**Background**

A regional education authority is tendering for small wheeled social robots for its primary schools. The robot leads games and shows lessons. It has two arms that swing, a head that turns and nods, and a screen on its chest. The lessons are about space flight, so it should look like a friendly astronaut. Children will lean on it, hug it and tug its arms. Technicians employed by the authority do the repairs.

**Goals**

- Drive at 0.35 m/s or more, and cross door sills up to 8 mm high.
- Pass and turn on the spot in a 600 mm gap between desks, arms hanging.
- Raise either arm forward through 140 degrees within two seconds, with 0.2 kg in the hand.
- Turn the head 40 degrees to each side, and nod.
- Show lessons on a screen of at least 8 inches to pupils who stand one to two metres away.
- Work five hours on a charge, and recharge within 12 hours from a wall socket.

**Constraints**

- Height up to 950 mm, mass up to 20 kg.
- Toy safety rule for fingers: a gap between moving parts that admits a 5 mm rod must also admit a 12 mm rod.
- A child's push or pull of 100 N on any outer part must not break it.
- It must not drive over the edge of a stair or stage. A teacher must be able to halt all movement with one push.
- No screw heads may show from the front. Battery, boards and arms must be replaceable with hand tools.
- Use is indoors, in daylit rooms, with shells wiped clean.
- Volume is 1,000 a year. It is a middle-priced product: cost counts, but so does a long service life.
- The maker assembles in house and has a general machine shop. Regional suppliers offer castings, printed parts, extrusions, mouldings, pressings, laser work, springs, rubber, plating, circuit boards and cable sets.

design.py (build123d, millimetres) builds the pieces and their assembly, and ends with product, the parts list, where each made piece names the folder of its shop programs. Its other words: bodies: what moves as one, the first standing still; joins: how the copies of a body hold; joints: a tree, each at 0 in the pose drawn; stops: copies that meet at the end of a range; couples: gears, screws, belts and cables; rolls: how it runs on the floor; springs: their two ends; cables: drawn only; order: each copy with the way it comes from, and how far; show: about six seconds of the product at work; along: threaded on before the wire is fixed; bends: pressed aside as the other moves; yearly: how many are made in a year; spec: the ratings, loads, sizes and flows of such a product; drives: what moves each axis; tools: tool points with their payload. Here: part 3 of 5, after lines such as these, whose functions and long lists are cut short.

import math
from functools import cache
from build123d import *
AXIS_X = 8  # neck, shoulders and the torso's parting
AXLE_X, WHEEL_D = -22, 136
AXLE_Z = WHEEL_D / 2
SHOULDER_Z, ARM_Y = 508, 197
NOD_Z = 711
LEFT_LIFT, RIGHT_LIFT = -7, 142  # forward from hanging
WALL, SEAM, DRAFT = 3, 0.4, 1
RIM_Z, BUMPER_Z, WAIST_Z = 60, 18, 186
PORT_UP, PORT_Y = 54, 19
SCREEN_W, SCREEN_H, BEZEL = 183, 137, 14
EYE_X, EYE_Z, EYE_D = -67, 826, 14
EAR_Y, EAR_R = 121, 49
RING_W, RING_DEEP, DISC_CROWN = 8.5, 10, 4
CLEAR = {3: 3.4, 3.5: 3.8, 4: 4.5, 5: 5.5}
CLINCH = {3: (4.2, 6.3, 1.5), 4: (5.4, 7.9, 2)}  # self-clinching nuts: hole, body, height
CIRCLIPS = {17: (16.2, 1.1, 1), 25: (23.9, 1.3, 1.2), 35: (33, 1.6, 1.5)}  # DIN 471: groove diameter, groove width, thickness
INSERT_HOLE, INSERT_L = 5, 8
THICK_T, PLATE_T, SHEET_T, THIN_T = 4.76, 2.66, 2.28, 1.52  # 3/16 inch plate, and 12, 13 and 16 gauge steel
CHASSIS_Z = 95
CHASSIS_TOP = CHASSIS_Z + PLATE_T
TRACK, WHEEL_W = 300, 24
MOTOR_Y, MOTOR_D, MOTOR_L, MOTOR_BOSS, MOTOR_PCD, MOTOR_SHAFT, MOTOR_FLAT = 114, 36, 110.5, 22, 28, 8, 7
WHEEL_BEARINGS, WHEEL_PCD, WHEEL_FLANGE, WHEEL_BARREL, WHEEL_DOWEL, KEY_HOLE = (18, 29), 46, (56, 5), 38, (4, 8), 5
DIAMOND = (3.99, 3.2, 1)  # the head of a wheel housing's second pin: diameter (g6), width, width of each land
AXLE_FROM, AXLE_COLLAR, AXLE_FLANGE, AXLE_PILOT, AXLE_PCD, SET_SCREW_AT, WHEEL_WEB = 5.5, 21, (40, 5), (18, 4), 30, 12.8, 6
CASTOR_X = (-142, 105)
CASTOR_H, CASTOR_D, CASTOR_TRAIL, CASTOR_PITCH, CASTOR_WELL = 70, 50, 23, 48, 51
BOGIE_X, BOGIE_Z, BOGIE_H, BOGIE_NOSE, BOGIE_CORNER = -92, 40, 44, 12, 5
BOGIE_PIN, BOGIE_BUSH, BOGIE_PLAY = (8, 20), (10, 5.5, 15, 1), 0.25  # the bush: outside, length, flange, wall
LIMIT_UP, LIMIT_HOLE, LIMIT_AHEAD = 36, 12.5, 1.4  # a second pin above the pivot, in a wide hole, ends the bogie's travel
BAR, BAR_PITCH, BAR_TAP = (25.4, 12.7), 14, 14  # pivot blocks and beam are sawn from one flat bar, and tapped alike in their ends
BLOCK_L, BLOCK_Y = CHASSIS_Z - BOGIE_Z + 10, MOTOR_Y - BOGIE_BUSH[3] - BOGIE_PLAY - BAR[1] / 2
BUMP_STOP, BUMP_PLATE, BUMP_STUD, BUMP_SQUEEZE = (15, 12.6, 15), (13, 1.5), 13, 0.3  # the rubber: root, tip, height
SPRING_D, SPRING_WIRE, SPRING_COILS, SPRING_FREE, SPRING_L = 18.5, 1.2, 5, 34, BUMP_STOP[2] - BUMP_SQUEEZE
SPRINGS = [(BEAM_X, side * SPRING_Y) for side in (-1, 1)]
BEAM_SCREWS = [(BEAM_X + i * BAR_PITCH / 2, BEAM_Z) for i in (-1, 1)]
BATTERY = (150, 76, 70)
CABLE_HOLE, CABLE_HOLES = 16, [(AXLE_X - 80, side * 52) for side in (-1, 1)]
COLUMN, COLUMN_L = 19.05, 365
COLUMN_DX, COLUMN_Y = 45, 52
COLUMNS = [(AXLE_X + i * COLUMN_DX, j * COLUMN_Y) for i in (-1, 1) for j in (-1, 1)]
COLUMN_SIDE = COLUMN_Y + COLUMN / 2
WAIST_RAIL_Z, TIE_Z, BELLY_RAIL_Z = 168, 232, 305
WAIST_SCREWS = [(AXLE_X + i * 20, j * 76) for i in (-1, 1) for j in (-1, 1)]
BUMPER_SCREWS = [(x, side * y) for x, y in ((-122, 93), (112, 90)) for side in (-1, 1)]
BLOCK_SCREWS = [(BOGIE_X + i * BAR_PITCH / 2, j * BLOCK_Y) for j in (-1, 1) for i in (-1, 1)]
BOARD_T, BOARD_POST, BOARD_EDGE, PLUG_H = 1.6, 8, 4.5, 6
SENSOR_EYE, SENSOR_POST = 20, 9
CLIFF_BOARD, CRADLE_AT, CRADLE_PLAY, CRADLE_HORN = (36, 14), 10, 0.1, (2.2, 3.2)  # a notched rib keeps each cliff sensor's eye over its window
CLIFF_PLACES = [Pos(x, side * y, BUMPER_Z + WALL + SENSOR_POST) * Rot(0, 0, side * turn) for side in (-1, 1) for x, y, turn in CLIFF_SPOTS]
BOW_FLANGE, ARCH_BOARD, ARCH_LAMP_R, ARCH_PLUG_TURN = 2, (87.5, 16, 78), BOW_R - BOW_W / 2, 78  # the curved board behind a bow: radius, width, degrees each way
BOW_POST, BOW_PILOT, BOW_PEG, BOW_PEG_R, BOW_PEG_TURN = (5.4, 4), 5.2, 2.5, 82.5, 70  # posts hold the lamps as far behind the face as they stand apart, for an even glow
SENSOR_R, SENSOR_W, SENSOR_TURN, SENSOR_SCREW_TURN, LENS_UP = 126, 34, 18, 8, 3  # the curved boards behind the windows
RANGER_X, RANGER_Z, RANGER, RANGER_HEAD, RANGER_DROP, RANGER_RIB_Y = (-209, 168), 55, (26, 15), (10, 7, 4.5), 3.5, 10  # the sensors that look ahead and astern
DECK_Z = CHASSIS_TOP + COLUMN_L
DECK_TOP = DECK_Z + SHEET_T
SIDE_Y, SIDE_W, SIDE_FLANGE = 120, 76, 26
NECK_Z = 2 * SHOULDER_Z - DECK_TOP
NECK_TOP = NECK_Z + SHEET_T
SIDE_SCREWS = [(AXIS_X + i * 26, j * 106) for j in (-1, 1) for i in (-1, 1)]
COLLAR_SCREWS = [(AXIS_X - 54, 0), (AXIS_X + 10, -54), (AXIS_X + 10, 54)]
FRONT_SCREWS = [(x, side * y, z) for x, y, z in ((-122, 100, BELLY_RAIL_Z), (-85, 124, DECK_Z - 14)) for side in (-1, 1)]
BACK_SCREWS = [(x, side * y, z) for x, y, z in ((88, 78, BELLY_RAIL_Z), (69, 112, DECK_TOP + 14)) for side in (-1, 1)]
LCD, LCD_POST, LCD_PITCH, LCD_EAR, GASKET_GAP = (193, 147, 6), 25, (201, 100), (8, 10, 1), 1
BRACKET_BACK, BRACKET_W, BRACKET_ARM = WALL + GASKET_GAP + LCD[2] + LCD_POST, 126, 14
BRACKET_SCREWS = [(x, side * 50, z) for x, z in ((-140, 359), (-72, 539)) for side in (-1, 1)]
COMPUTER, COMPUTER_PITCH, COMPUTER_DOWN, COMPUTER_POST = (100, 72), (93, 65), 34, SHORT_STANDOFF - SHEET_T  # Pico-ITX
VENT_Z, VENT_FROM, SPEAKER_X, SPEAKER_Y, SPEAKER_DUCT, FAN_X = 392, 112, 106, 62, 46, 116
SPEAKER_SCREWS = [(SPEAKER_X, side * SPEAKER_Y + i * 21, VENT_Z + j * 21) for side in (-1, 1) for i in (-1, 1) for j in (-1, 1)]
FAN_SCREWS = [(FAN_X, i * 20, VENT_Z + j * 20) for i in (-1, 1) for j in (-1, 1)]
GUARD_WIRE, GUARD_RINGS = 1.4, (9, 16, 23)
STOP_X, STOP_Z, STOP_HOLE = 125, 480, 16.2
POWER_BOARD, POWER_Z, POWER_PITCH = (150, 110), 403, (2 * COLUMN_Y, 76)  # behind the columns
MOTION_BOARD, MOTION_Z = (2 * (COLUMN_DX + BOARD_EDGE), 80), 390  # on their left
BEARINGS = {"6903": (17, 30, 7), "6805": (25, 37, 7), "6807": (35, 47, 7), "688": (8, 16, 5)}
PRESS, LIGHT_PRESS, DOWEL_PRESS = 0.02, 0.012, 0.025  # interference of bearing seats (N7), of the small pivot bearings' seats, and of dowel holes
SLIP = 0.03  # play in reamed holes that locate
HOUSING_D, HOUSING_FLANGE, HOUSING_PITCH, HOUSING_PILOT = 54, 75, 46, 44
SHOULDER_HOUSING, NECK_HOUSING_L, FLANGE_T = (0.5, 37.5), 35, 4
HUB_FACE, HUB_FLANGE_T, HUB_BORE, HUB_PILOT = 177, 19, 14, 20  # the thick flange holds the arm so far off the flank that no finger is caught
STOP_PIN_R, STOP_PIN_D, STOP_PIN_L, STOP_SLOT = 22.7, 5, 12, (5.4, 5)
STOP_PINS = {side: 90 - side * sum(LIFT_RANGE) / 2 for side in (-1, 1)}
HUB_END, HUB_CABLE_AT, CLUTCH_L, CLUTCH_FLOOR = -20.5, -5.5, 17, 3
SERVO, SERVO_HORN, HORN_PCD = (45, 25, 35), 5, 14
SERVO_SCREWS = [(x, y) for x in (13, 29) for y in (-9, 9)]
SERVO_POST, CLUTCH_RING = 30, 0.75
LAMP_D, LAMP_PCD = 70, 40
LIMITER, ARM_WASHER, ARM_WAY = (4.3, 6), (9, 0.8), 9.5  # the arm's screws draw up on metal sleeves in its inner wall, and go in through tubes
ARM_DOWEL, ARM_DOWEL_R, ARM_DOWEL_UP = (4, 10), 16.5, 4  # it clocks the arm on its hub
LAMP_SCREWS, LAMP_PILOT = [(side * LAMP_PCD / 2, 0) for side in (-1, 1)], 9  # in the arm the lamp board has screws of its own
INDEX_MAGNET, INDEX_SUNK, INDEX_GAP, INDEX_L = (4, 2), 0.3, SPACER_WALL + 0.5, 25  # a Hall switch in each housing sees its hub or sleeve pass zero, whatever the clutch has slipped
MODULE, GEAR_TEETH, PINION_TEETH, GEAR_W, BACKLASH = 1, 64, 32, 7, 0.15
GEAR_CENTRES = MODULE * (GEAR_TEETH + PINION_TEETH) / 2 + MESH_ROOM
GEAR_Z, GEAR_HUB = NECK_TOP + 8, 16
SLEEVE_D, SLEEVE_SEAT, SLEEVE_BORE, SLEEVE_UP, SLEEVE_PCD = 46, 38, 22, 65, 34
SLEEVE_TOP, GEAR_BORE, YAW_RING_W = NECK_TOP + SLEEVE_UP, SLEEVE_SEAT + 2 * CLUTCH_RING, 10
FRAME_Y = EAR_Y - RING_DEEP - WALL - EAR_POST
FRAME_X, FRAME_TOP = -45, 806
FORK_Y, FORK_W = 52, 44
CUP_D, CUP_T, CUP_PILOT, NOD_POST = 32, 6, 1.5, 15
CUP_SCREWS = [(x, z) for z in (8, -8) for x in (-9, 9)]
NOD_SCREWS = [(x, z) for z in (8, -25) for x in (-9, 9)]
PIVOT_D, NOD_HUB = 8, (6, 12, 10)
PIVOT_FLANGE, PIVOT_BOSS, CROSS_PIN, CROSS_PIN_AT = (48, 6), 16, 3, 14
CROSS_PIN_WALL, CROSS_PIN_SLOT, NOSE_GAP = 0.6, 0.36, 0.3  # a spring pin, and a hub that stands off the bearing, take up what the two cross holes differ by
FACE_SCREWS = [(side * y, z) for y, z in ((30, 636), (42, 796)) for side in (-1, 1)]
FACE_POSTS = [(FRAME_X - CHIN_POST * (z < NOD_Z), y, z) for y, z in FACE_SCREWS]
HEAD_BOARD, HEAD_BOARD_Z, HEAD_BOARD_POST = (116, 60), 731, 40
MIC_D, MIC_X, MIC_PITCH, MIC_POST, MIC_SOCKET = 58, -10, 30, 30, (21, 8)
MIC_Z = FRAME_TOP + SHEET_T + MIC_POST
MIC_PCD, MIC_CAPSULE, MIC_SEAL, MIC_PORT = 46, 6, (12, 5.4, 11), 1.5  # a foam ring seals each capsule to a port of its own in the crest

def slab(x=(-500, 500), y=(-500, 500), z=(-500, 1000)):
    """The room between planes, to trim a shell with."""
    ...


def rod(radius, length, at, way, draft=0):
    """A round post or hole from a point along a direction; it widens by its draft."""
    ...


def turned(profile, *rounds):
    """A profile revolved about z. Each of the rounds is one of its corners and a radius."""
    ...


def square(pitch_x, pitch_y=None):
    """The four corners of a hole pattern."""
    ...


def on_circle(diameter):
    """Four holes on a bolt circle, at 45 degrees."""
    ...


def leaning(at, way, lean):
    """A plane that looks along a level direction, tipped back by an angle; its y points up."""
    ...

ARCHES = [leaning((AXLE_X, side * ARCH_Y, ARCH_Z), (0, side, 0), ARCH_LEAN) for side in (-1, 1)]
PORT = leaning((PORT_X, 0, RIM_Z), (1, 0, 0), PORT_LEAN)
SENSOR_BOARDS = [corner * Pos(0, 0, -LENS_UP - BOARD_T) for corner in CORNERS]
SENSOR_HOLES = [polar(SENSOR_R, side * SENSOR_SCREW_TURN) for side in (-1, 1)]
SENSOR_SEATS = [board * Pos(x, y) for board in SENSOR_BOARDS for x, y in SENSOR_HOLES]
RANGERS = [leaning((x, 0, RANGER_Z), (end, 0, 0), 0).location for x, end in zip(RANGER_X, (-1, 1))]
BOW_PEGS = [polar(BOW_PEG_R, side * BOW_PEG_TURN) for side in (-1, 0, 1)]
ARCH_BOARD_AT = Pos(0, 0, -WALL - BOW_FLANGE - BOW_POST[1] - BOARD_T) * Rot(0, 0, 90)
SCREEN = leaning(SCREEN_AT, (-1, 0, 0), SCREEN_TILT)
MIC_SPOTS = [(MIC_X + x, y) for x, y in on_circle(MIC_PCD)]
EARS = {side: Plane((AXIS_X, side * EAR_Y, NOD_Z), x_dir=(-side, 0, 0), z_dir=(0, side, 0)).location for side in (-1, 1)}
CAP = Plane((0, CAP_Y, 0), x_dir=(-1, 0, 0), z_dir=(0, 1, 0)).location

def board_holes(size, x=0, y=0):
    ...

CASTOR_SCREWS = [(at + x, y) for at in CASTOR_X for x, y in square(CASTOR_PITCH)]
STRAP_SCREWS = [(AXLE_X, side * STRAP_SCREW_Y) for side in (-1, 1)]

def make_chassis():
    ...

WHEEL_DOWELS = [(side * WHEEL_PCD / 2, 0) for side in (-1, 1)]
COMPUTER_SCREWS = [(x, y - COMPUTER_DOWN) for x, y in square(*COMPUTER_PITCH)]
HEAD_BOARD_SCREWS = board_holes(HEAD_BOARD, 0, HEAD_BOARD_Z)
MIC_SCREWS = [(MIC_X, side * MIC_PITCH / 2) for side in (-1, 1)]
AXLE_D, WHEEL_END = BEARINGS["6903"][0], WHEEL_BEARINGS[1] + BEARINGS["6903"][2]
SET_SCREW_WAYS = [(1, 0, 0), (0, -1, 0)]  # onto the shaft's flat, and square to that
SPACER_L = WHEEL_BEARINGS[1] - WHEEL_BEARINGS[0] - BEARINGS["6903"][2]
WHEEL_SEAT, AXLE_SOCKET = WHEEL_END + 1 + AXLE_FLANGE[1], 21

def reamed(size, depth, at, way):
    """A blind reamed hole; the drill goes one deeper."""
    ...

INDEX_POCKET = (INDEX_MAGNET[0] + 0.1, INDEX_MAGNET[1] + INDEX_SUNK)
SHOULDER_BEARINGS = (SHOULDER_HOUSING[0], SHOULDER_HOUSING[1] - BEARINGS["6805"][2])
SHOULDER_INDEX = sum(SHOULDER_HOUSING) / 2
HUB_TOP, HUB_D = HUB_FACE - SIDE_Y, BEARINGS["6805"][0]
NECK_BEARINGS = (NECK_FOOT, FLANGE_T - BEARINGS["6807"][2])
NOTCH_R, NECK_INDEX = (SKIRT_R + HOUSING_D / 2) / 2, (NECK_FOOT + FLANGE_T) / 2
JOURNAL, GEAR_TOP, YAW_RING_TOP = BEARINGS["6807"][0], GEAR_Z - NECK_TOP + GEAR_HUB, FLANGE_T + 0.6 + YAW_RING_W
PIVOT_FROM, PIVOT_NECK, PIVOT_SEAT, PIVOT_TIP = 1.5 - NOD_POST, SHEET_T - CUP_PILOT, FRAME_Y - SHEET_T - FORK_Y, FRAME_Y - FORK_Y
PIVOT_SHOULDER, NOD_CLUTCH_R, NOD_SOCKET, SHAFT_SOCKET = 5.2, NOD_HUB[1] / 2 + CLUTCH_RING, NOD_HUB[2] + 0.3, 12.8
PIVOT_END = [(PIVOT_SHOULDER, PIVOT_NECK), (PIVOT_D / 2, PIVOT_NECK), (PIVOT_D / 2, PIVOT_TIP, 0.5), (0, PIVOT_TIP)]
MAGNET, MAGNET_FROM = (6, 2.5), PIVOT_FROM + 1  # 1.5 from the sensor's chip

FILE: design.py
SENSOR_PIVOT = [(0, MAGNET_FROM), (PIVOT_SHOULDER, MAGNET_FROM, 0.4), *PIVOT_END]
DRIVE_PIVOT = [(0, PIVOT_FROM + NOD_SOCKET), (NOD_CLUTCH_R, PIVOT_FROM + NOD_SOCKET), (NOD_CLUTCH_R, PIVOT_FROM, 0.4), (8.5, PIVOT_FROM, 0.3), (8.5, -1, 0.4),
               (PIVOT_SHOULDER, -1), *PIVOT_END]
NOD_HUB_PROFILE = [(NOD_HUB[0] / 2, 0), (NOD_HUB[1] / 2, 0, 0.3), (NOD_HUB[1] / 2, NOD_HUB[2], 0.3), (NOD_HUB[0] / 2, NOD_HUB[2])]
NOD_SET = (2.8, 7.2)
PIVOT_NOSE, PIVOT_BOSS_FROM, PIVOT_BORE = PIVOT_NECK + BEARINGS["688"][2] + NOSE_GAP, SHEET_T + CUP_T + 1, PIVOT_D + SLIP
PIVOT_HUB = [(PIVOT_BORE / 2, PIVOT_NOSE, 0.3), (PIVOT_SHOULDER, PIVOT_NOSE, 0.2), (PIVOT_SHOULDER, PIVOT_BOSS_FROM), (PIVOT_BOSS / 2, PIVOT_BOSS_FROM, 0.4),
             (PIVOT_BOSS / 2, PIVOT_SEAT - PIVOT_FLANGE[1]), (PIVOT_FLANGE[0] / 2, PIVOT_SEAT - PIVOT_FLANGE[1], 0.4), (PIVOT_FLANGE[0] / 2, PIVOT_SEAT, 1), (PIVOT_BORE / 2, PIVOT_SEAT)]


def cross_hole():
    return rod(CROSS_PIN / 2, 2 * PIVOT_BOSS, (0, -PIVOT_BOSS, CROSS_PIN_AT), (0, 1, 0))


def pivot(profile, socket):
    with BuildPart() as pin:
        add(turned(profile))
        add([socket, cross_hole()], mode=Mode.SUBTRACT)
    return pin.part


def make_pivot_hub():
    """It is pinned to its pivot, with pliers that close on its boss and spare the bearing. The four ear posts screw into it, and clamp the head frame's leg."""
    with BuildPart() as hub:
        add(turned(PIVOT_HUB))
        add(cross_hole(), mode=Mode.SUBTRACT)
        with Locations(*on_circle(LAMP_PCD)):
            Hole(2)
    return hub.part


def make_sensor_pivot():
    return pivot(SENSOR_PIVOT, rod(MAGNET[0] / 2 + 0.05, MAGNET[1], (0, 0, MAGNET_FROM), (0, 0, 1)))


def make_drive_pivot():
    """The worm can't be driven back, so it turns this through a tolerance ring, which slips at 2.5 N m when a hand forces the head."""
    return pivot(DRIVE_PIVOT, reamed(NOD_HUB[0], SHAFT_SOCKET, (0, 0, PIVOT_FROM), (0, 0, 1)))


def make_nod_hub():
    """Its two set screws lie under the tolerance ring, which keeps them in."""
    with BuildPart() as hub:
        add(turned(NOD_HUB_PROFILE))
        add([rod(1.5, NOD_HUB[1], (0, 0, z), (0, 1, 0)) for z in NOD_SET], mode=Mode.SUBTRACT)
    return hub.part


# ======== Gears

def spur(teeth, turn=0):
    """An involute gear of 20 degrees, with a tooth at the angle turn."""
    pitch, angle = MODULE * teeth / 2, math.radians(20)
    base, root, tip = pitch * math.cos(angle), pitch - 1.25 * MODULE, pitch + MODULE

    def flank(radius, side, k):
        roll = math.acos(min(base / radius, 1))
        half = (math.pi * MODULE / 2 - BACKLASH / 2) / (2 * pitch) + math.tan(angle) - angle - math.tan(roll) + roll
        return Vector(radius, 0).rotate(Axis.Z, turn + k * 360 / teeth + side * math.degrees(half))

    edges = []
    for k in range(teeth):
        edges += [Edge.make_three_point_arc(*[flank(r, -1, k) for r in (root, pitch, tip)]), Edge.make_line(flank(tip, -1, k), flank(tip, 1, k)),
                  Edge.make_three_point_arc(*[flank(r, 1, k) for r in (tip, pitch, root)]), Edge.make_line(flank(root, 1, k), flank(root, -1, k + 1))]
    return Face(Wire(edges))


GEAR_FOOT = YAW_RING_TOP - YAW_RING_W + NECK_TOP - GEAR_Z
NECK_GEAR_HUB = [(GEAR_BORE / 2, GEAR_FOOT, 0.5), (SLEEVE_D / 2, GEAR_FOOT, 0.4), (SLEEVE_D / 2, GEAR_HUB, 0.4), (GEAR_BORE / 2, GEAR_HUB, 0.5)]


def make_neck_gear():
    """It turns the sleeve through a tolerance ring, which slips at 2.5 N m when a hand twists the head."""
    with BuildPart() as gear:
        with BuildSketch():
            add(spur(GEAR_TEETH, 180 / GEAR_TEETH))
            Circle(SLEEVE_D / 2 - 1, mode=Mode.SUBTRACT)
        extrude(amount=GEAR_W)
        add(turned(NECK_GEAR_HUB))
    return gear.part


PINION_UP, PINION_FLOOR = GEAR_Z - NECK_Z - SERVO_HORN, 3.5


def make_neck_pinion():
    with BuildPart() as pinion:
        with BuildSketch(Plane.XY.offset(PINION_UP)):
            add(spur(PINION_TEETH))
            Circle(12.2, mode=Mode.SUBTRACT)
        extrude(amount=GEAR_W)
        add(turned([(3, 0), (10, 0), (10.1, 1.6), (12.7, 1.6), (12.8, PINION_UP), (12.8, PINION_UP + GEAR_W), (12, PINION_UP + GEAR_W), (11.8, PINION_UP + 2), (10.2, PINION_FLOOR),
                    (3, PINION_FLOOR)]))
        with Locations(*on_circle(HORN_PCD)):
            Hole(CLEAR[3] / 2)
    return pinion.part


# ======== Bare circuit boards

def make_board(size, screws):
    with BuildPart() as board:
        with BuildSketch():
            RectangleRounded(*size, 3)
            with Locations(*screws):
                Circle(1.6, mode=Mode.SUBTRACT)
        extrude(amount=BOARD_T)
    return board.part


def make_power_board():
    return make_board(POWER_BOARD, square(*POWER_PITCH))


def make_motion_board():
    return make_board(MOTION_BOARD, board_holes(MOTION_BOARD))


def make_head_board():
    return make_board(HEAD_BOARD, board_holes(HEAD_BOARD))


def make_sensor_board():
    """It curves with the base's corner, about the origin."""
    with BuildPart() as board:
        with BuildSketch():
            SlotArc(CenterArc((0, 0), SENSOR_R, -SENSOR_TURN, 2 * SENSOR_TURN, mode=Mode.PRIVATE), SENSOR_W)
            with Locations(*SENSOR_HOLES):
                Circle(1.6, mode=Mode.SUBTRACT)
        extrude(amount=BOARD_T)
    return board.part


def make_arch_board():
    """It curves with the bow, about the origin; its lamps stand behind the bow's channel and shine outward."""
    radius, width, turn = ARCH_BOARD
    with BuildPart() as board:
        with BuildSketch():
            SlotArc(CenterArc((0, 0), radius, -turn, 2 * turn, mode=Mode.PRIVATE), width)
            with Locations(*BOW_PEGS[1:2]):
                Circle(BOW_PEG / 2 + 0.1, mode=Mode.SUBTRACT)
            with Locations(*BOW_PEGS[::2]):
                Circle(1.6, mode=Mode.SUBTRACT)
        extrude(amount=BOARD_T)
    return board.part


def make_lamp_board():
    with BuildPart() as board:
        with BuildSketch():
            Circle(LAMP_D / 2)
            with Locations(*on_circle(LAMP_PCD)):
                Circle(2.15, mode=Mode.SUBTRACT)
        extrude(amount=BOARD_T)
    return board.part


# ======== Bought parts, modelled simply

def hexagon(across, length, z=0):
    with BuildPart() as prism:
        with BuildSketch(Plane.XY.offset(z)):
            RegularPolygon(across / 2, 6, major_radius=False)
        extrude(amount=length)
    return prism.part


def shank(size, length):
    return [(0, -length), (size / 2 - 0.12 * size, -length), (size / 2, 0.12 * size - length), (size / 2, 0)]


@cache
def make_button_screw(size, length):
    """ISO 7380."""
    head, high, key = {4: (7.6, 2.2, 2.5), 5: (9.5, 2.75, 3)}[size]
    with BuildPart() as screw:
        add(turned([*shank(size, length), (head / 2, 0), (head / 2, 0.15 * high), (0.42 * head, 0.55 * high), (0.24 * head, high), (0, high)]))
        add(hexagon(key, high, 0.4 * high), mode=Mode.SUBTRACT)
    return screw.part


def pan_head(tail, head, high):
    with BuildPart() as screw:
        add(turned([*tail, (head / 2, 0), (head / 2, 0.5 * high), (0.3 * head, high), (0, high)]))
        with BuildSketch(Plane.XY.offset(high)):
            Rectangle(0.52 * head, 0.13 * head)
            Rectangle(0.13 * head, 0.52 * head)
        extrude(amount=-0.6 * high, mode=Mode.SUBTRACT)
    return screw.part


@cache
def make_pan_screw(length):
    """ISO 7045 M3."""
    return pan_head(shank(3, length), 5.6, 2.4)


@cache
def make_tapping_screw(size, length):
    return pan_head([(0, -length), (0.1 * size, -length), (size / 2, 0.8 * size - length), (size / 2, 0)], 1.89 * size, 0.83 * size)


def make_set_screw(size, length):
    """ISO 4026."""
    with BuildPart() as screw:
        add(turned([*shank(size, length), (0, 0)]))
        add(hexagon(size / 2, size, -0.4 * length), mode=Mode.SUBTRACT)
    return screw.part


def make_washer_screw(length):
    """ISO 4762 M4 with a captive washer, whose underside lies on z = 0."""
    across, thick = ARM_WASHER
    with BuildPart() as screw:
        add(turned([*shank(4, length - thick), (across / 2, 0), (across / 2, thick), (3.5, thick), (3.5, thick + 4, 0.4), (0, thick + 4)]))
        add(hexagon(3, 4, thick + 1.8), mode=Mode.SUBTRACT)
    return screw.part


@cache
def make_clinch_nut(size):
    """Its shank reaches into the sheet below z = 0."""
    hole, outside, high = CLINCH[size]
    return turned([(size / 2, -0.9), (hole / 2, -0.9), (hole / 2, 0), (outside / 2, 0), (outside / 2, high), (size / 2, high)])


@cache
def make_tube(bore, outside, length):
    """A washer, spacer, insert or ring."""
    return turned([(bore / 2, 0), (outside / 2, 0), (outside / 2, length), (bore / 2, length)])


@cache
def make_tolerance_ring(shaft, length):
    """Its waves press on shaft and bore, and are chosen for the gap as coated; they are left off"""
    return make_tube(shaft - PRESS, shaft + 2 * CLUTCH_RING + PRESS, length)


def make_insert():
    return turned([(2, -INSERT_L), (INSERT_HOLE / 2, -INSERT_L), (INSERT_HOLE / 2, 0), (2, 0)])


def make_pin(diameter, length):
    return turned([(0, 0), (diameter / 2, 0, 0.3), (diameter / 2, length, 0.3), (0, length)])


def make_diamond_pin():
    """Its head is relieved along x, toward the round dowel, so that it only clocks the housing."""
    (shank_d, length), (head, width, land) = WHEEL_DOWEL, DIAMOND
    neck, reach = length - WHEEL_FLANGE[1], math.sqrt(head ** 2 - land ** 2) / 2
    with BuildPart() as pin:
        add(turned([(0, 0), (head / 2, 0, 0.3), (head / 2, neck), (shank_d / 2, neck), (shank_d / 2, length, 0.3), (0, length)]))
        with BuildSketch():
            Polygon((land / 2, -reach), (width / 2, 0), (land / 2, reach), (head, head), (head, -head), align=None)
            mirror(about=Plane.YZ)
        extrude(amount=neck, mode=Mode.SUBTRACT)
    return pin.part


def make_spring_pin():
    """ISO 8752, as it sits; its slot faces x, in the line of the load."""
    r = CROSS_PIN / 2
    with BuildPart() as pin:
        add(turned([(r - CROSS_PIN_WALL, 0), (r, 0, 0.3), (r, PIVOT_BOSS, 0.3), (r - CROSS_PIN_WALL, PIVOT_BOSS)]))
        add(slab(x=(0, r + 1), y=(-CROSS_PIN_SLOT / 2, CROSS_PIN_SLOT / 2)), mode=Mode.SUBTRACT)
    return pin.part


@cache
def make_standoff(size, length, stud=True):
    with BuildPart() as post:
        add(hexagon({3: 5.5, 4: 7}[size], length))
        deep = min(2 * size, length - 1)
        add(rod(size / 2, deep, (0, 0, length), (0, 0, -1)), mode=Mode.SUBTRACT)
        add(rod(size / 2, 2 * size, (0, 0, 0), (0, 0, -1 if stud else 1)), mode=Mode.ADD if stud else Mode.SUBTRACT)
    return post.part


def make_inner_ring(name):
    bore, outside, wide = BEARINGS[name]
    return make_tube(bore, bore + 0.32 * (outside - bore), wide)


def make_outer_ring(name):
    """With the balls and both shields."""
    bore, outside, wide = BEARINGS[name]
    inner, lip = (bore + 0.32 * (outside - bore)) / 2 + 0.05, (outside - 0.3 * (outside - bore)) / 2
    return turned([(inner, 0.3), (lip, 0.3), (lip, 0), (outside / 2, 0, 0.2), (outside / 2, wide, 0.2), (lip, wide), (lip, wide - 0.3), (inner, wide - 0.3)])


def make_circlip(shaft):
    root, _, thick = CIRCLIPS[shaft]
    with BuildPart() as clip:
        with BuildSketch():
            with Locations((0, 0.5)):
                Circle(root / 2 + 2.5)
            with Locations((-4, -root / 2 - 1.4), (4, -root / 2 - 1.4)):
                Circle(2.1)
                Circle(1, mode=Mode.SUBTRACT)
            Circle(root / 2, mode=Mode.SUBTRACT)
            Rectangle(4.2, root, align=(Align.CENTER, Align.MAX), mode=Mode.SUBTRACT)
        extrude(amount=thick)
    return clip.part


def make_drive_motor():
    """Gearbox, motor and encoder, with the six-way socket on the encoder's side."""
    r = MOTOR_D / 2
    with BuildPart() as motor:
        add(turned([(0, -MOTOR_L), (r - 2, -MOTOR_L, 0.5), (r - 2, 14 - MOTOR_L), (r - 0.2, 14 - MOTOR_L, 1), (r - 0.2, -39.5), (r, -39.5), (r, 0, 0.4), (MOTOR_BOSS / 2, 0),
                    (MOTOR_BOSS / 2, 2.5), (MOTOR_SHAFT / 2 + 0.1, 2.5), (MOTOR_SHAFT / 2 + 0.1, -7.2), (0, -7.2)]))
        add(slab((-7.5, 7.5), (-r - 3, 4 - r), (4 - MOTOR_L, 10 - MOTOR_L)))
        add([rod(1.5, 7, (x, y, 0), (0, 0, -1)) for x, y in on_circle(MOTOR_PCD)], mode=Mode.SUBTRACT)
    return motor.part


def flatted_shaft(diameter, flat, low, flat_from, high):
    with BuildPart() as shaft:
        add(turned([(0, low), (diameter / 2, low), (diameter / 2, high, 0.4), (0, high)]))
        add(slab(x=(flat - diameter / 2, 20), z=(flat_from, 50)), mode=Mode.SUBTRACT)
    return shaft.part


def make_drive_shaft():
    return flatted_shaft(MOTOR_SHAFT, MOTOR_FLAT, -7, 5, 20)


def make_wheel():
    """A dished rim with a rubber tread; the inside of its web lies on z = 0."""
    r, bore, mid = WHEEL_D / 2, AXLE_PILOT[0] / 2 + 0.05, TRACK / 2 - MOTOR_Y - WHEEL_SEAT
    low = mid - WHEEL_W / 2
    with BuildPart() as wheel:
        add(turned([(bore, 0), (r - 12, 0), (r - 12, low), (r, low, 4), (r, WHEEL_WEB, 4), (bore, WHEEL_WEB)]))
        with PolarLocations(38, 6):
            Hole(11)
        with Locations(*on_circle(AXLE_PCD)):
            Hole(CLEAR[4] / 2)
    return wheel.part


def make_bogie_bush():
    """Its flange stands on z = 0. The bore is 8 E10 once it is pressed in, so it runs free on an m6 pin."""
    (outside, length, flange, wall), bore = BOGIE_BUSH, BOGIE_PIN[0] + 0.05
    return turned([(bore / 2, wall - length), (outside / 2, wall - length, 0.3), (outside / 2, 0), (flange / 2, 0), (flange / 2, wall), (bore / 2, wall, 0.4)])


def make_bump_stud():
    """The plate that the rubber is bonded to; it seats on z = 0."""
    across, thick = BUMP_PLATE
    return turned([(0, -thick), (across / 2, -thick), (across / 2, 0), (2, 0), (2, BUMP_STUD, 0.4), (0, BUMP_STUD)])


def make_bump_stop():
    (root, tip, height), (across, thick) = BUMP_STOP, BUMP_PLATE
    return turned([(0, -height), (tip / 2, -height, 0.7), (root / 2, 0), (across / 2, 0), (across / 2, -thick), (0, -thick)])


def make_castor_plate():
    with BuildPart() as plate:
        with BuildSketch():
            RectangleRounded(60, 60, 5)
            with Locations(*square(CASTOR_PITCH)):
                Circle(3.1, mode=Mode.SUBTRACT)
        extrude(amount=-2)
        add(turned([(0, -2), (0, -14), (5.5, -14), (5.5, -12.1), (4, -12.1), (4, -5.9), (18, -5.9), (14.5, -2)]))  # ball race and king pin
    return plate.part


CASTOR_AXLE = (-CASTOR_TRAIL, 0, CASTOR_D / 2 - CASTOR_H)


def make_castor_fork():
    with BuildPart() as fork:
        with BuildSketch(Plane.XZ):
            with Locations((CASTOR_AXLE[0], CASTOR_AXLE[2])):
                Circle(7.8)
            with Locations((0, -14)):
                Rectangle(40, 8)
            make_hull()
        extrude(amount=14.5, both=True)
        add(slab(y=(-12.5, 12.5), z=(-100, -12)), mode=Mode.SUBTRACT)
        add(turned([(0, -10), (20, -10), (18.4, -6), (0, -6)]))
        Hole(4.1)
        add(rod(3, 37, Vector(CASTOR_AXLE) - (0, 18.5, 0), (0, 1, 0)))
    return fork.part


def make_castor_wheel():
    r = CASTOR_D / 2
    half = [(3.1, 12.3), (7.4, 12.3), (7.4, 5), (r - 8, 5), (r - 8, 10), (r, 10, 3)]
    with BuildPart() as wheel:
        add(Plane(CASTOR_AXLE, z_dir=(0, 1, 0)) * turned([(a, -b, *c) for a, b, *c in half] + half[::-1]))
    return wheel.part


def make_battery():
    with BuildPart() as pack:
        Box(*BATTERY, align=(Align.CENTER, Align.CENTER, Align.MIN))
        fillet(pack.edges().filter_by(Axis.X), 6)
    return pack.part

def make_servo_case():
    """Its output is on z; the case lies under z = 0 and runs toward +x."""
    with BuildPart() as case:
        with BuildSketch():
            with Locations((SERVO[0] / 2 - 12, 0)):
                RectangleRounded(SERVO[0], SERVO[1], 2)
        extrude(amount=-SERVO[2])
        add([rod(1.5, 5, (x, y, 0), (0, 0, -1)) for x, y in SERVO_SCREWS] + [rod(3.05, 6.1, (0, 0, 0), (0, 0, -1))], mode=Mode.SUBTRACT)
        add([slab((10, 20), sorted((side * 2, side * 10)), (-SERVO[2], 4 - SERVO[2])) for side in (-1, 1)], mode=Mode.SUBTRACT)  # the two bus sockets
    return case.part


def make_servo_horn():
    with BuildPart() as horn:
        add(turned([(0, -6), (3, -6), (3, 0.3), (10, 0.3), (10, SERVO_HORN, 0.3), (2.9, SERVO_HORN), (2.9, SERVO_HORN + 1.5, 0.3), (0, SERVO_HORN + 1.5)]))
        with Locations(*on_circle(HORN_PCD)):
            Hole(1.5)
    return horn.part


def make_nod_motor():
    """Worm gearbox 46 x 32 x 25 with the motor below it; the output is on z."""
    with BuildPart() as motor:
        with BuildSketch():
            with Locations((0, 14.5 - 23)):
                RectangleRounded(32, 46, 3)
        extrude(amount=-25)
        add([rod(12.2, 31, (0, -31.5, -12.5), (0, -1, 0)), rod(5, 0.8, (0, 0, 0), (0, 0, 1))])
        add([rod(1.5, 6.5, (x, y, 0), (0, 0, -1)) for x, y in NOD_SCREWS] + [rod(3.05, 9.1, (0, 0, 1), (0, 0, -1))], mode=Mode.SUBTRACT)
    return motor.part


def make_nod_shaft():
    return flatted_shaft(6, 5.5, -8, 3, 14)


def module(size, centre, bores, diameter, parts):
    """A bought board with its holes and its larger parts."""
    with BuildPart() as board:
        with BuildSketch():
            with Locations(centre):
                RectangleRounded(*size, 1.5)
            with Locations(*bores):
                Circle(diameter / 2, mode=Mode.SUBTRACT)
        extrude(amount=BOARD_T)
        add(parts)
    return board.part


def make_angle_sensor():
    return module((25, 25), (0, 0), NOD_SCREWS[:2], 3.2, [slab((-2.5, 2.5), (-2, 2), (-1, 0)), slab((-5, 5), (-12, -7), (BOARD_T, 6))])


def make_cliff_sensor():
    return module(CLIFF_BOARD, (8, 0), [(0, 0)], 3.2, [slab((SENSOR_EYE - 3, SENSOR_EYE + 3), (-5, 5), (-7, 0)), slab((-10, -5), (-5, 5), (BOARD_T, 7))])


def make_obstacle_sensor():
    """It looks along z, from the face of its board."""
    with BuildPart() as sensor:
        with Locations((0, -RANGER_DROP)):
            Box(*RANGER, BOARD_T, align=(Align.CENTER, Align.CENTER, Align.MAX))
        Box(*RANGER_HEAD, align=(Align.CENTER, Align.CENTER, Align.MIN))
        add(slab((-5, 5), (-2.5, 2.5), (-BOARD_T - 4, -BOARD_T)))
    return sensor.part


def make_index_switch():
    """Its sensing face lies on z = 0."""
    return make_pin(5, INDEX_L)


def make_computer():
    parts = [slab((-20, 20), (-16, 22), (BOARD_T, 12)), slab((-38, -8), (-36, -24), (BOARD_T, 9)), slab((8, 38), (-36, -24), (BOARD_T, 9)),
             slab((-38, -24), (26, 34), (BOARD_T, 7)), slab((24, 38), (26, 34), (BOARD_T, 7)), slab((-12, 12), (25, 33), (BOARD_T, 7))]
    return module(COMPUTER, (0, 0), square(*COMPUTER_PITCH), 3.2, parts)


def make_microphones():
    with BuildPart() as array:
        add(rod(MIC_D / 2, BOARD_T, (0, 0, 0), (0, 0, 1)))
        add([rod(MIC_CAPSULE / 2, 2.7, (x, y, BOARD_T), (0, 0, 1)) for x, y in on_circle(MIC_PCD)])
        add(Pos(*MIC_SOCKET) * slab((-2, 2), (-4, 4), (-3, 0)))
        with Locations(*[(x - MIC_X, y) for x, y in MIC_SCREWS]):
            Hole(1.6)
    return array.part


def make_microphone_seal():
    """As it sits under the crest, which falls toward +x and squeezes it by a third"""
    across, height, slope = MIC_SEAL
    with BuildPart() as seal:
        add(make_tube(MIC_CAPSULE, across, 2 * height))
        split(bisect_by=Plane.XY.offset(height).rotated((0, slope, 0)), keep=Keep.BOTTOM)
    return seal.part


def make_screen():
    """The panel's front lies on z = 0; its touch glass stands in the window, and its steel back has four ears."""
    with BuildPart() as screen:
        Box(*LCD, align=(Align.CENTER, Align.CENTER, Align.MAX))
        with BuildSketch():
            with Locations((0, 1.4)):
                RectangleRounded(SCREEN_W - 0.6, SCREEN_H - 2.4, 2)
        extrude(amount=WALL + GASKET_GAP - 0.5)
        with BuildSketch(Plane.XY.offset(-LCD[2])):
            with GridLocations(0, LCD_PITCH[1], 1, 2):
                RectangleRounded(LCD_PITCH[0] + LCD_EAR[0], LCD_EAR[1], 2)
            with Locations(*square(*LCD_PITCH)):
                Circle(CLEAR[3] / 2, mode=Mode.SUBTRACT)
        extrude(amount=LCD_EAR[2])
    return screen.part


def make_camera():
    return turned([(0, -22), (EYE_D / 2, -22), (EYE_D / 2, 0, 0.6), (4, 0), (3.5, -0.6), (0, 0)])


def make_speaker():
    """It sounds toward +z; the flange's front lies on z = 0."""
    with BuildPart() as speaker:
        with BuildSketch():
            RectangleRounded(52, 52, 5)
            with Locations(*square(42)):
                Circle(1.7, mode=Mode.SUBTRACT)
        extrude(amount=-1.5)
        add(turned([(0, -32), (20, -32, 1), (20, -19), (12, -18), (24, -1.5), (0, -1.5)]))
        add(slab((-6, 6), (-24, -14), (-13.8, -12.2)))  # terminal strip
        add(turned([(0, -7), (7, -10), (22, 0), (22, 1), (0, 1)]), mode=Mode.SUBTRACT)
    return speaker.part


def make_fan_frame():
    with BuildPart() as frame:
        with BuildSketch():
            RectangleRounded(50, 50, 4)
            Circle(23.6, mode=Mode.SUBTRACT)
            with Locations(*square(40)):
                Circle(1.7, mode=Mode.SUBTRACT)
        extrude(amount=-10)
        with BuildSketch():
            Circle(12.5)
            with PolarLocations(18, 3):
                Rectangle(13, 2)
        extrude(amount=-1.5)
        add(rod(1.5, 7, (0, 0, 0), (0, 0, -1)))
    return frame.part


def make_fan_rotor():
    with BuildPart() as rotor:
        add(turned([(0, -9.5), (12.5, -9.5, 1), (12.5, -1.7), (1.55, -1.7), (1.55, -7.1), (0, -7.1)]))
        for k in range(7):
            add(Rot(0, 0, k * 360 / 7) * Pos(17, 0, -5.6) * Rot(35, 0, 0) * slab((-5.5, 5.5), (-5, 5), (-0.4, 0.4)))
    return rotor.part


def make_fan_guard():
    """Wire rings on four legs that end in eyes; the legs lie on z = 0."""
    with BuildPart() as guard:
        with BuildSketch():
            with PolarLocations(sum(GUARD_RINGS[::2]) / 2 + 1, 4, 45):
                Rectangle(GUARD_RINGS[-1] - GUARD_RINGS[0] + 4, GUARD_WIRE)
            with Locations(*square(40)):
                Circle(1.7 + GUARD_WIRE)
                Circle(1.7, mode=Mode.SUBTRACT)
        extrude(amount=GUARD_WIRE)
        with BuildSketch(Plane.XY.offset(GUARD_WIRE)):
            for radius in GUARD_RINGS[::-1]:
                Circle(radius + GUARD_WIRE / 2)
                Circle(radius - GUARD_WIRE / 2, mode=Mode.SUBTRACT)
        extrude(amount=GUARD_WIRE)
    return guard.part


def make_stop_body():
    return turned([(0, -34), (7.5, -34), (7.5, -14), (8, -14), (8, 0), (10, 0), (10, 5, 1), (5.1, 5), (5.1, -5), (0, -5)])


def make_stop_head():
    return turned([(0, -1), (5, -1), (5, 13), (15, 13, 1), (15, 23, 3), (9, 27), (0, 27)])


@cache
def make_panel_nut(thread, across, thick):
    with BuildPart() as nut:
        add(hexagon(across, thick))
        Hole(thread / 2)
    return nut.part


def make_switch_body():
    """Round snap-in body with two catches behind the panel and two tabs."""
    with BuildPart() as switch:
        add(turned([(0, -14), (9.9, -14), (9.9, 0), (11.5, 0), (11.5, 2, 0.8), (8.5, 2), (8.5, -6), (0, -6)]))
        add(turned([(9, -8), (9.9, -8), (10.5, -WALL - 0.05), (9, -WALL - 0.05)]) & slab(y=(-2.5, 2.5)))
        add([slab((-2.4, 2.4), (y - 0.4, y + 0.4), (-22, -14)) for y in (-3.5, 3.5)])
        add(rod(1.05, 18.6, (-9.3, 0, 0), (1, 0, 0)), mode=Mode.SUBTRACT)
    return switch.part


def make_switch_rocker():
    with BuildPart() as rocker:
        Sphere(8.3)
        add(Rot(10, 0, 0) * slab(z=(-3, 4.5)), mode=Mode.INTERSECT)
        add(rod(1, 18.4, (-9.2, 0, 0), (1, 0, 0)))
    return rocker.part


def make_jack():
    with BuildPart() as jack:
        add(turned([(0, -14), (6, -14), (6, 0), (6.9, 0), (6.9, 2, 0.5), (3.15, 2), (3.15, -8), (1.2, -8), (1.2, 0), (0, 0)]))
        add([slab((-1.1, 1.1), (y - 0.2, y + 0.2), (-18.5, -14)) for y in (-4, 4)])
    return jack.part


def make_flange_nut():
    """DIN 6923 M5; the teeth under its flange are left off"""
    with BuildPart() as nut:
        add(hexagon(8, 5))
        add(turned([(0, 0), (5.9, 0), (5.9, 1), (4, 1.8), (0, 1.8)]))
        Hole(2.5)
    return nut.part


def make_grommet():
    """Snap bush: a head above the chassis, and two barbed fingers below it."""
    body = CABLE_HOLE / 2 - 0.1
    bore, head = body - 1.4, PLATE_T + 1.6
    with BuildPart() as bush:
        add(turned([(bore, -4), (body, -4), (body, PLATE_T), (body + 1.5, PLATE_T), (body + 1.5, head, 0.6), (bore, head, 0.6)]))
        add(turned([(bore, -4), (body, -4), (body + 0.6, -0.05), (bore, -0.05)]) & slab(y=(-2.5, 2.5)))
        add([slab(y=(y - 0.4, y + 0.4), z=(-4, PLATE_T - 0.5)) for y in (-2.9, 2.9)], mode=Mode.SUBTRACT)
    return bush.part


def make_cable_tie():
    """Round a column and the leads on its +x face; all four are drawn as they lie on the thickest lead"""
    half, reach = COLUMN / 2, COLUMN / 2 + 4.6
    with BuildPart() as tie:
        with BuildSketch():
            inside = Polygon((-half, -half), (half, -half), (reach, 2 - half), (reach, half - 2), (half, half), (-half, half), align=None)
            offset(amount=1.2)
            add(inside, mode=Mode.SUBTRACT)
        extrude(amount=1.8, both=True)
        add(slab((-half - 4.6, -half), (-3.2, 3.2), (-3.1, 3.1)))
    return tie.part


# ======== Where the copies stand

SIDES = (-1, 1)
LIFTS = (LEFT_LIFT, RIGHT_LIFT)
OVER = Rot(180, 0, 0)
HERE = [Location()]


def outward(x, y, z):
    """A frame on each side, left first, with z pointing outward and y up."""
    return [Plane((x, side * y, z), x_dir=(-side, 0, 0), z_dir=(0, side, 0)).location for side in SIDES]


def on(frames, z=0, spots=((0, 0),), turn=Location()):
    """Places at spots of each frame, z along its axis."""
    return [frame * Pos(x, y, z) * turn for frame in frames for x, y in spots]


def facing(points, way, lift=0):
    return [Plane(Vector(point) + Vector(way) * lift, z_dir=way).location for point in points]


def stacked(frames, heights):
    return [frame * Pos(0, 0, z) for frame in frames for z in heights]


DRIVES = outward(AXLE_X, MOTOR_Y, AXLE_Z)
DOWEL_FROM = THICK_T + WHEEL_FLANGE[1] - WHEEL_DOWEL[1]
CASTORS = [Pos(x, 0, CASTOR_H) * Rot(0, 0, 180) for x in CASTOR_X]
RAIL_SCREWS = [[Plane((x, side * (COLUMN_SIDE + SHEET_T), z), z_dir=(0, side, 0)).location for side in SIDES for x, y in COLUMNS if y > 0] for z in (WAIST_RAIL_Z, BELLY_RAIL_Z)]
BLOCKS = [Pos(BOGIE_X, side * BLOCK_Y, CHASSIS_Z) for side in SIDES]
BOGIE_PINS = outward(BOGIE_X, MOTOR_Y, BOGIE_Z)
PIN_FROM = -BOGIE_BUSH[3] - BOGIE_PLAY - BAR[1]
BEAM_SEATS = [Plane((x, side * MOTOR_Y, z), z_dir=(0, side, 0)).location for side in SIDES for x, z in BEAM_SCREWS]
POWER = Plane((AXLE_X + COLUMN_DX + COLUMN / 2 + BOARD_POST, 0, POWER_Z), x_dir=(0, 1, 0), z_dir=(1, 0, 0)).location
MOTION = outward(AXLE_X, COLUMN_SIDE + BOARD_POST, MOTION_Z)[0]
BOARD_SEATS = on([POWER], 0, square(*POWER_PITCH)) + on([MOTION], 0, board_holes(MOTION_BOARD))
SWITCH, JACK = (PORT.location * Pos(side * PORT_Y, PORT_UP) for side in SIDES)
SHOULDERS = outward(AXIS_X, SIDE_Y, SHOULDER_Z)
HUBS = [frame * Rot(0, 0, side * lift) for frame, side, lift in zip(SHOULDERS, SIDES, LIFTS)]
ARMS = [Pos(AXIS_X, side * ARM_Y, SHOULDER_Z) * Rot(0, lift, 0) * Plane((0, 0, 0), x_dir=(-side, 0, 0), z_dir=(0, 0, -1)).location for side, lift in zip(SIDES, LIFTS)]
SERVO_FACE = -SERVO_POST - SHEET_T
HORN_FACE = SERVO_FACE + SERVO_HORN
NECK = [Pos(AXIS_X, 0, NECK_TOP)]
YAW_SERVO = [Pos(AXIS_X + GEAR_CENTRES, 0, NECK_Z) * Rot(0, 0, 90)]
SERVOS = on(SHOULDERS, SERVO_FACE) + YAW_SERVO
PIVOTS = outward(AXIS_X, FORK_Y, NOD_Z)
CAPS, EAR_CAPS = [arm * CAP for arm in ARMS], list(EARS.values())
GLASS = [SCREEN.location]
BRACKET_REAR = -BRACKET_BACK - SHEET_T
COMPUTER_AT = SCREEN.location * Pos(0, -COMPUTER_DOWN, BRACKET_REAR - COMPUTER_POST) * Rot(0, 180, 0)
STOP = facing([(STOP_X, 0, STOP_Z)], (1, 0, 0))
HEAD_BOARD_AT = Plane((FRAME_X - HEAD_BOARD_POST, 0, HEAD_BOARD_Z), x_dir=(0, -1, 0), z_dir=(-1, 0, 0)).location
INDEXES = [frame * Pos(0, -HUB_D / 2, SHOULDER_INDEX) * Rot(90, 0, 0) for frame in SHOULDERS] + [NECK[0] * Pos(-JOURNAL / 2, 0, NECK_INDEX) * Rot(0, -90, 0)]
FORWARD, BACKWARD, UP, DOWN = (-1, 0, 0), (1, 0, 0), (0, 0, 1), (0, 0, -1)

at = {
    # Base
    "Drive bracket": [DRIVES[0], DRIVES[0] * Pos(0, 0, -2 * MOTOR_Y - THICK_T)], "Drive motor": DRIVES, "Drive shaft": DRIVES, "Wheel housing": DRIVES, "Axle": DRIVES,
    "Motor screw": on(DRIVES, THICK_T, on_circle(MOTOR_PCD)),
    "Axle set screw": [drive * Plane(Vector(0, 0, SET_SCREW_AT) + Vector(way) * (seat + 5), z_dir=way).location for drive in DRIVES
                       for way, seat in zip(SET_SCREW_WAYS, (MOTOR_FLAT - MOTOR_SHAFT / 2, MOTOR_SHAFT / 2))],
    "Wheel bearing inner": stacked(DRIVES, WHEEL_BEARINGS), "Wheel bearing outer": stacked(DRIVES, WHEEL_BEARINGS),
    "Wheel spacer": on(DRIVES, WHEEL_BEARINGS[1] - SPACER_L), "Axle circlip": on(DRIVES, WHEEL_BEARINGS[0] - CIRCLIPS[AXLE_D][2]),
    "Wheel housing screw": on(DRIVES, 0, on_circle(WHEEL_PCD), OVER),
    "Housing dowel": on(DRIVES, DOWEL_FROM, WHEEL_DOWELS[:1]), "Diamond pin": on(DRIVES, DOWEL_FROM, WHEEL_DOWELS[1:]),
    "Wheel": on(DRIVES, WHEEL_SEAT), "Wheel screw": on(DRIVES, WHEEL_SEAT + WHEEL_WEB, on_circle(AXLE_PCD)),
    "Drive bracket screw": on(BEAM_SEATS, THICK_T),
    "Bogie bush": on(BOGIE_PINS, turn=OVER), "Bogie pin": on(BOGIE_PINS, PIN_FROM), "Limit pin": on(BOGIE_PINS, PIN_FROM, [(0, LIMIT_UP)]),
    "Pivot block": BLOCKS, "Pivot block screw": on(HERE, CHASSIS_TOP, BLOCK_SCREWS),
    "Bogie spring": on(HERE, CHASSIS_Z - SPRING_L, SPRINGS), "Bump stop": on(HERE, CHASSIS_Z, SPRINGS), "Bump stop stud": on(HERE, CHASSIS_Z, SPRINGS),
    "Chassis nut": on(HERE, CHASSIS_TOP, SPRINGS + BUMPER_SCREWS), "Strap nut": on(HERE, CHASSIS_Z, STRAP_SCREWS, OVER),
    "Castor plate": CASTORS, "Castor fork": CASTORS, "Castor wheel": CASTORS,
    "Castor spacer": on(HERE, CASTOR_H, CASTOR_SCREWS), "Castor screw": on(HERE, CASTOR_H - 2, CASTOR_SCREWS, OVER), "Castor nut": on(HERE, CHASSIS_TOP, CASTOR_SCREWS),
    "Column": on(HERE, CHASSIS_TOP, COLUMNS), "Column screw": on(HERE, CHASSIS_Z, COLUMNS, OVER) + on(HERE, DECK_TOP, COLUMNS),
    "Grommet": on(HERE, CHASSIS_Z, CABLE_HOLES), "Strap screw": on(HERE, CHASSIS_TOP + 2 * THIN_T, STRAP_SCREWS),
    "Board post": on(BOARD_SEATS, -BOARD_POST), "Board screw": on(BOARD_SEATS, BOARD_T),
    "Waist rail": [Pos(AXLE_X, side * COLUMN_SIDE, WAIST_Z - WALL) * Rot(0, 0, 90 - 90 * side) for side in SIDES],
    "Belly rail": [Pos(0, 0, BELLY_RAIL_Z) * turn for turn in (OVER, Location())], "Rail screw": RAIL_SCREWS[0] + RAIL_SCREWS[1],
    "Cliff sensor": CLIFF_PLACES, "Sensor board": SENSOR_BOARDS, "Obstacle sensor": RANGERS, "Sensor screw": on(CLIFF_PLACES + SENSOR_SEATS, BOARD_T),
    "Bumper screw": on(HERE, CHASSIS_Z - WALL, BUMPER_SCREWS, OVER),
    "Arch bow": ARCHES, "Arch panel": ARCHES, "Arch board": [arch.location * ARCH_BOARD_AT for arch in ARCHES],
    "Arch screw": on([arch.location * ARCH_BOARD_AT for arch in ARCHES], 0, BOW_PEGS[::2], OVER),
    "Waist screw": on(HERE, WAIST_Z + WALL, WAIST_SCREWS), "Waist nut": on(HERE, WAIST_Z - WALL - SHEET_T, sorted(WAIST_SCREWS, key=lambda xy: xy[1]), OVER),
    "Cable tie": [Pos(x, y, TIE_Z) * Rot(0, 0, 180 * (x < AXLE_X)) for x, y in COLUMNS],
    # Shoulders
    "Side plate": SHOULDERS, "Shoulder housing": SHOULDERS, "Shoulder spacer": SHOULDERS, "Shoulder hub": HUBS,
    "Deck screw": on(HERE, DECK_Z, SIDE_SCREWS, OVER) + on(HERE, NECK_TOP, SIDE_SCREWS),
    "Side plate nut": [frame * Pos(x - AXIS_X, up * (SHOULDER_Z - DECK_TOP - SHEET_T), y - SIDE_Y) * Rot(up * 90, 0, 0) for frame in SHOULDERS for up in (-1, 1) for x, y in SIDE_SCREWS[2:]],
    "Shoulder bearing inner": stacked(SHOULDERS, SHOULDER_BEARINGS), "Shoulder bearing outer": stacked(SHOULDERS, SHOULDER_BEARINGS),
    "Hub circlip": on(HUBS, SHOULDER_HOUSING[0] - CIRCLIPS[25][2]),
    "Lead bush": on(HUBS, HUB_CABLE_AT, [(0, -HUB_BORE / 2)], Rot(90, 0, 0)),
    "Stop pin": [hub * Rot(0, 0, STOP_PINS[side]) * Pos(STOP_PIN_R, 0, HUB_TOP - HUB_FLANGE_T - STOP_SLOT[1]) for hub, side in zip(HUBS, SIDES)],
    "Shoulder housing screw": on(SHOULDERS, SHEET_T + FLANGE_T, square(HOUSING_PITCH)),
    "Servo post": on(SHOULDERS, -SERVO_POST, square(HOUSING_PITCH)), "Servo plate": on(SHOULDERS, SERVO_FACE),
    "Servo plate screw": on(SHOULDERS, SERVO_FACE, square(HOUSING_PITCH), OVER),
    "Servo": SERVOS, "Servo horn": SERVOS, "Servo screw": on(SERVOS, SHEET_T, SERVO_SCREWS),
    "Clutch cup": on(SHOULDERS, HORN_FACE), "Clutch screw": on(SHOULDERS, HORN_FACE + CLUTCH_FLOOR, on_circle(HORN_PCD)), "Tolerance ring": on(SHOULDERS, HORN_FACE + 6.5),
    "Index switch": on(INDEXES, INDEX_GAP), "Index nut": on(INDEXES[:2], (HOUSING_D - HUB_D) / 2) + on(INDEXES[2:], (HOUSING_D - JOURNAL) / 2),
    "Index magnet": on([hub * Pos(0, -HUB_D / 2, SHOULDER_INDEX) * Rot(90, 0, 0) for hub in HUBS] + INDEXES[2:], -INDEX_POCKET[1]),
    # Neck
    "Neck bearing inner": stacked(NECK, NECK_BEARINGS), "Neck bearing outer": stacked(NECK, NECK_BEARINGS),
    "Neck housing screw": on(NECK, -SHEET_T, square(HOUSING_PITCH), OVER), "Pinion screw": on(YAW_SERVO, SERVO_HORN + PINION_FLOOR, on_circle(HORN_PCD)),
    "Collar screw": on(HERE, NECK_TOP + WALL, COLLAR_SCREWS), "Collar nut": on(HERE, NECK_Z, COLLAR_SCREWS, OVER),
    # Torso
    "Screen post": on(GLASS, -BRACKET_BACK, square(*LCD_PITCH)),
    "Screen screw": on(GLASS, LCD_POST + LCD_EAR[2] - BRACKET_BACK, square(*LCD_PITCH)) + on(GLASS, BRACKET_REAR, square(*LCD_PITCH), OVER),
    "Computer post": on(GLASS, -BRACKET_BACK, COMPUTER_SCREWS, OVER), "Computer screw": on([COMPUTER_AT], BOARD_T, square(*COMPUTER_PITCH)),
    "Bracket screw": facing(BRACKET_SCREWS, BACKWARD, SHEET_T), "Front shell screw": facing(FRONT_SCREWS, BACKWARD, SHEET_T),
    "Back shell screw": facing(BACK_SCREWS, BACKWARD, WALL), "Rail nut": facing(BACK_SCREWS[:2], FORWARD, SHEET_T), "Deck nut": facing(BACK_SCREWS[2:], FORWARD, SHEET_T),
    "Speaker": [leaning((SPEAKER_X, side * SPEAKER_Y, VENT_Z), BACKWARD, 0).location for side in SIDES], "Speaker screw": facing(SPEAKER_SCREWS, FORWARD, 1.5),
    "Fan screw": facing(FAN_SCREWS, FORWARD, 10 + GUARD_WIRE),
    # Arms and ears
    "Arm inner shell": ARMS, "Arm outer shell": ARMS, "Mitten": ARMS, "Wrist window": ARMS,
    "Shoulder ring": CAPS, "Shoulder disc": CAPS, "Ear ring": EAR_CAPS, "Ear disc": EAR_CAPS,
    "Arm limiter": on(HUBS, HUB_TOP, on_circle(LAMP_PCD)), "Arm screw": on(HUBS, HUB_TOP + WALL, on_circle(LAMP_PCD)),
    "Arm dowel": on(HUBS, HUB_TOP + ARM_DOWEL_UP - ARM_DOWEL[1], [(0, -ARM_DOWEL_R)]), "Lamp screw": on(CAPS, BOARD_T - RING_DEEP, LAMP_SCREWS),
    "Ear post": on(EAR_CAPS, FRAME_Y - EAR_Y, on_circle(LAMP_PCD)),
    "Lamp board": on(CAPS, -RING_DEEP, turn=Rot(0, 0, 45)) + on(EAR_CAPS, -RING_DEEP), "Ear screw": on(EAR_CAPS, BOARD_T - RING_DEEP, on_circle(LAMP_PCD)),
    # Head
    "Fork screw": on([Pos(AXIS_X, 0, SLEEVE_TOP)], SHEET_T, on_circle(SLEEVE_PCD)),
    "Nod set screw": [PIVOTS[0] * Pos(0, 5.5, PIVOT_FROM + z) * Rot(-90, 0, 0) for z in NOD_SET],
    "Bearing cup": on(PIVOTS, SHEET_T), "Pivot bearing inner": on(PIVOTS, PIVOT_NECK), "Pivot bearing outer": on(PIVOTS, PIVOT_NECK),
    "Cup screw": on(PIVOTS, SHEET_T + CUP_T, CUP_SCREWS), "Nod motor post": on(PIVOTS[:1], -NOD_POST, NOD_SCREWS), "Nod motor screw": on(PIVOTS[:1], SHEET_T, NOD_SCREWS[2:]),
    "Angle sensor post": on(PIVOTS[1:], -NOD_POST, NOD_SCREWS[:2]), "Angle sensor screw": on(PIVOTS[1:], -NOD_POST - BOARD_T, NOD_SCREWS[:2], OVER),
    "Pivot hub": PIVOTS, "Pivot pin": on(PIVOTS, CROSS_PIN_AT, [(0, PIVOT_BOSS / 2)], Rot(90, 0, 0)),
    "Head board post": facing([(FRAME_X, y, z) for y, z in HEAD_BOARD_SCREWS], FORWARD), "Head board screw": on([HEAD_BOARD_AT], BOARD_T, board_holes(HEAD_BOARD)),
    "Head board nut": facing([(FRAME_X, y, z) for y, z in HEAD_BOARD_SCREWS], BACKWARD, SHEET_T),
    "Microphone nut": on(HERE, FRAME_TOP, MIC_SCREWS, OVER), "Microphone post": on(HERE, MIC_Z - MIC_POST, MIC_SCREWS),
    "Microphone screw": on(HERE, MIC_Z + BOARD_T, MIC_SCREWS),
    "Microphone seal": [Pos(x, y, MIC_Z + BOARD_T) * Rot(0, 0, math.degrees(math.atan2(y, x - MIC_X))) for x, y in MIC_SPOTS],
    "Face insert": facing(FACE_POSTS, BACKWARD), "Chin post": facing(FACE_POSTS[:2], BACKWARD),
    "Face screw": facing([(FRAME_X, y, z) for y, z in FACE_SCREWS], BACKWARD, SHEET_T),
}


def placed(name, piece):
    return [place * piece for place in at[name]]


if __name__ == "__main__":
    assembly = Compound(children=[
        Pos(0, 0, CHASSIS_Z) * make_chassis(),  # Chassis-1
        *placed("Grommet", make_grommet()),  # Grommet
        *placed("Chassis nut", make_clinch_nut(4)),  # Chassis nut
        *placed("Strap nut", make_clinch_nut(4)),  # Strap nut
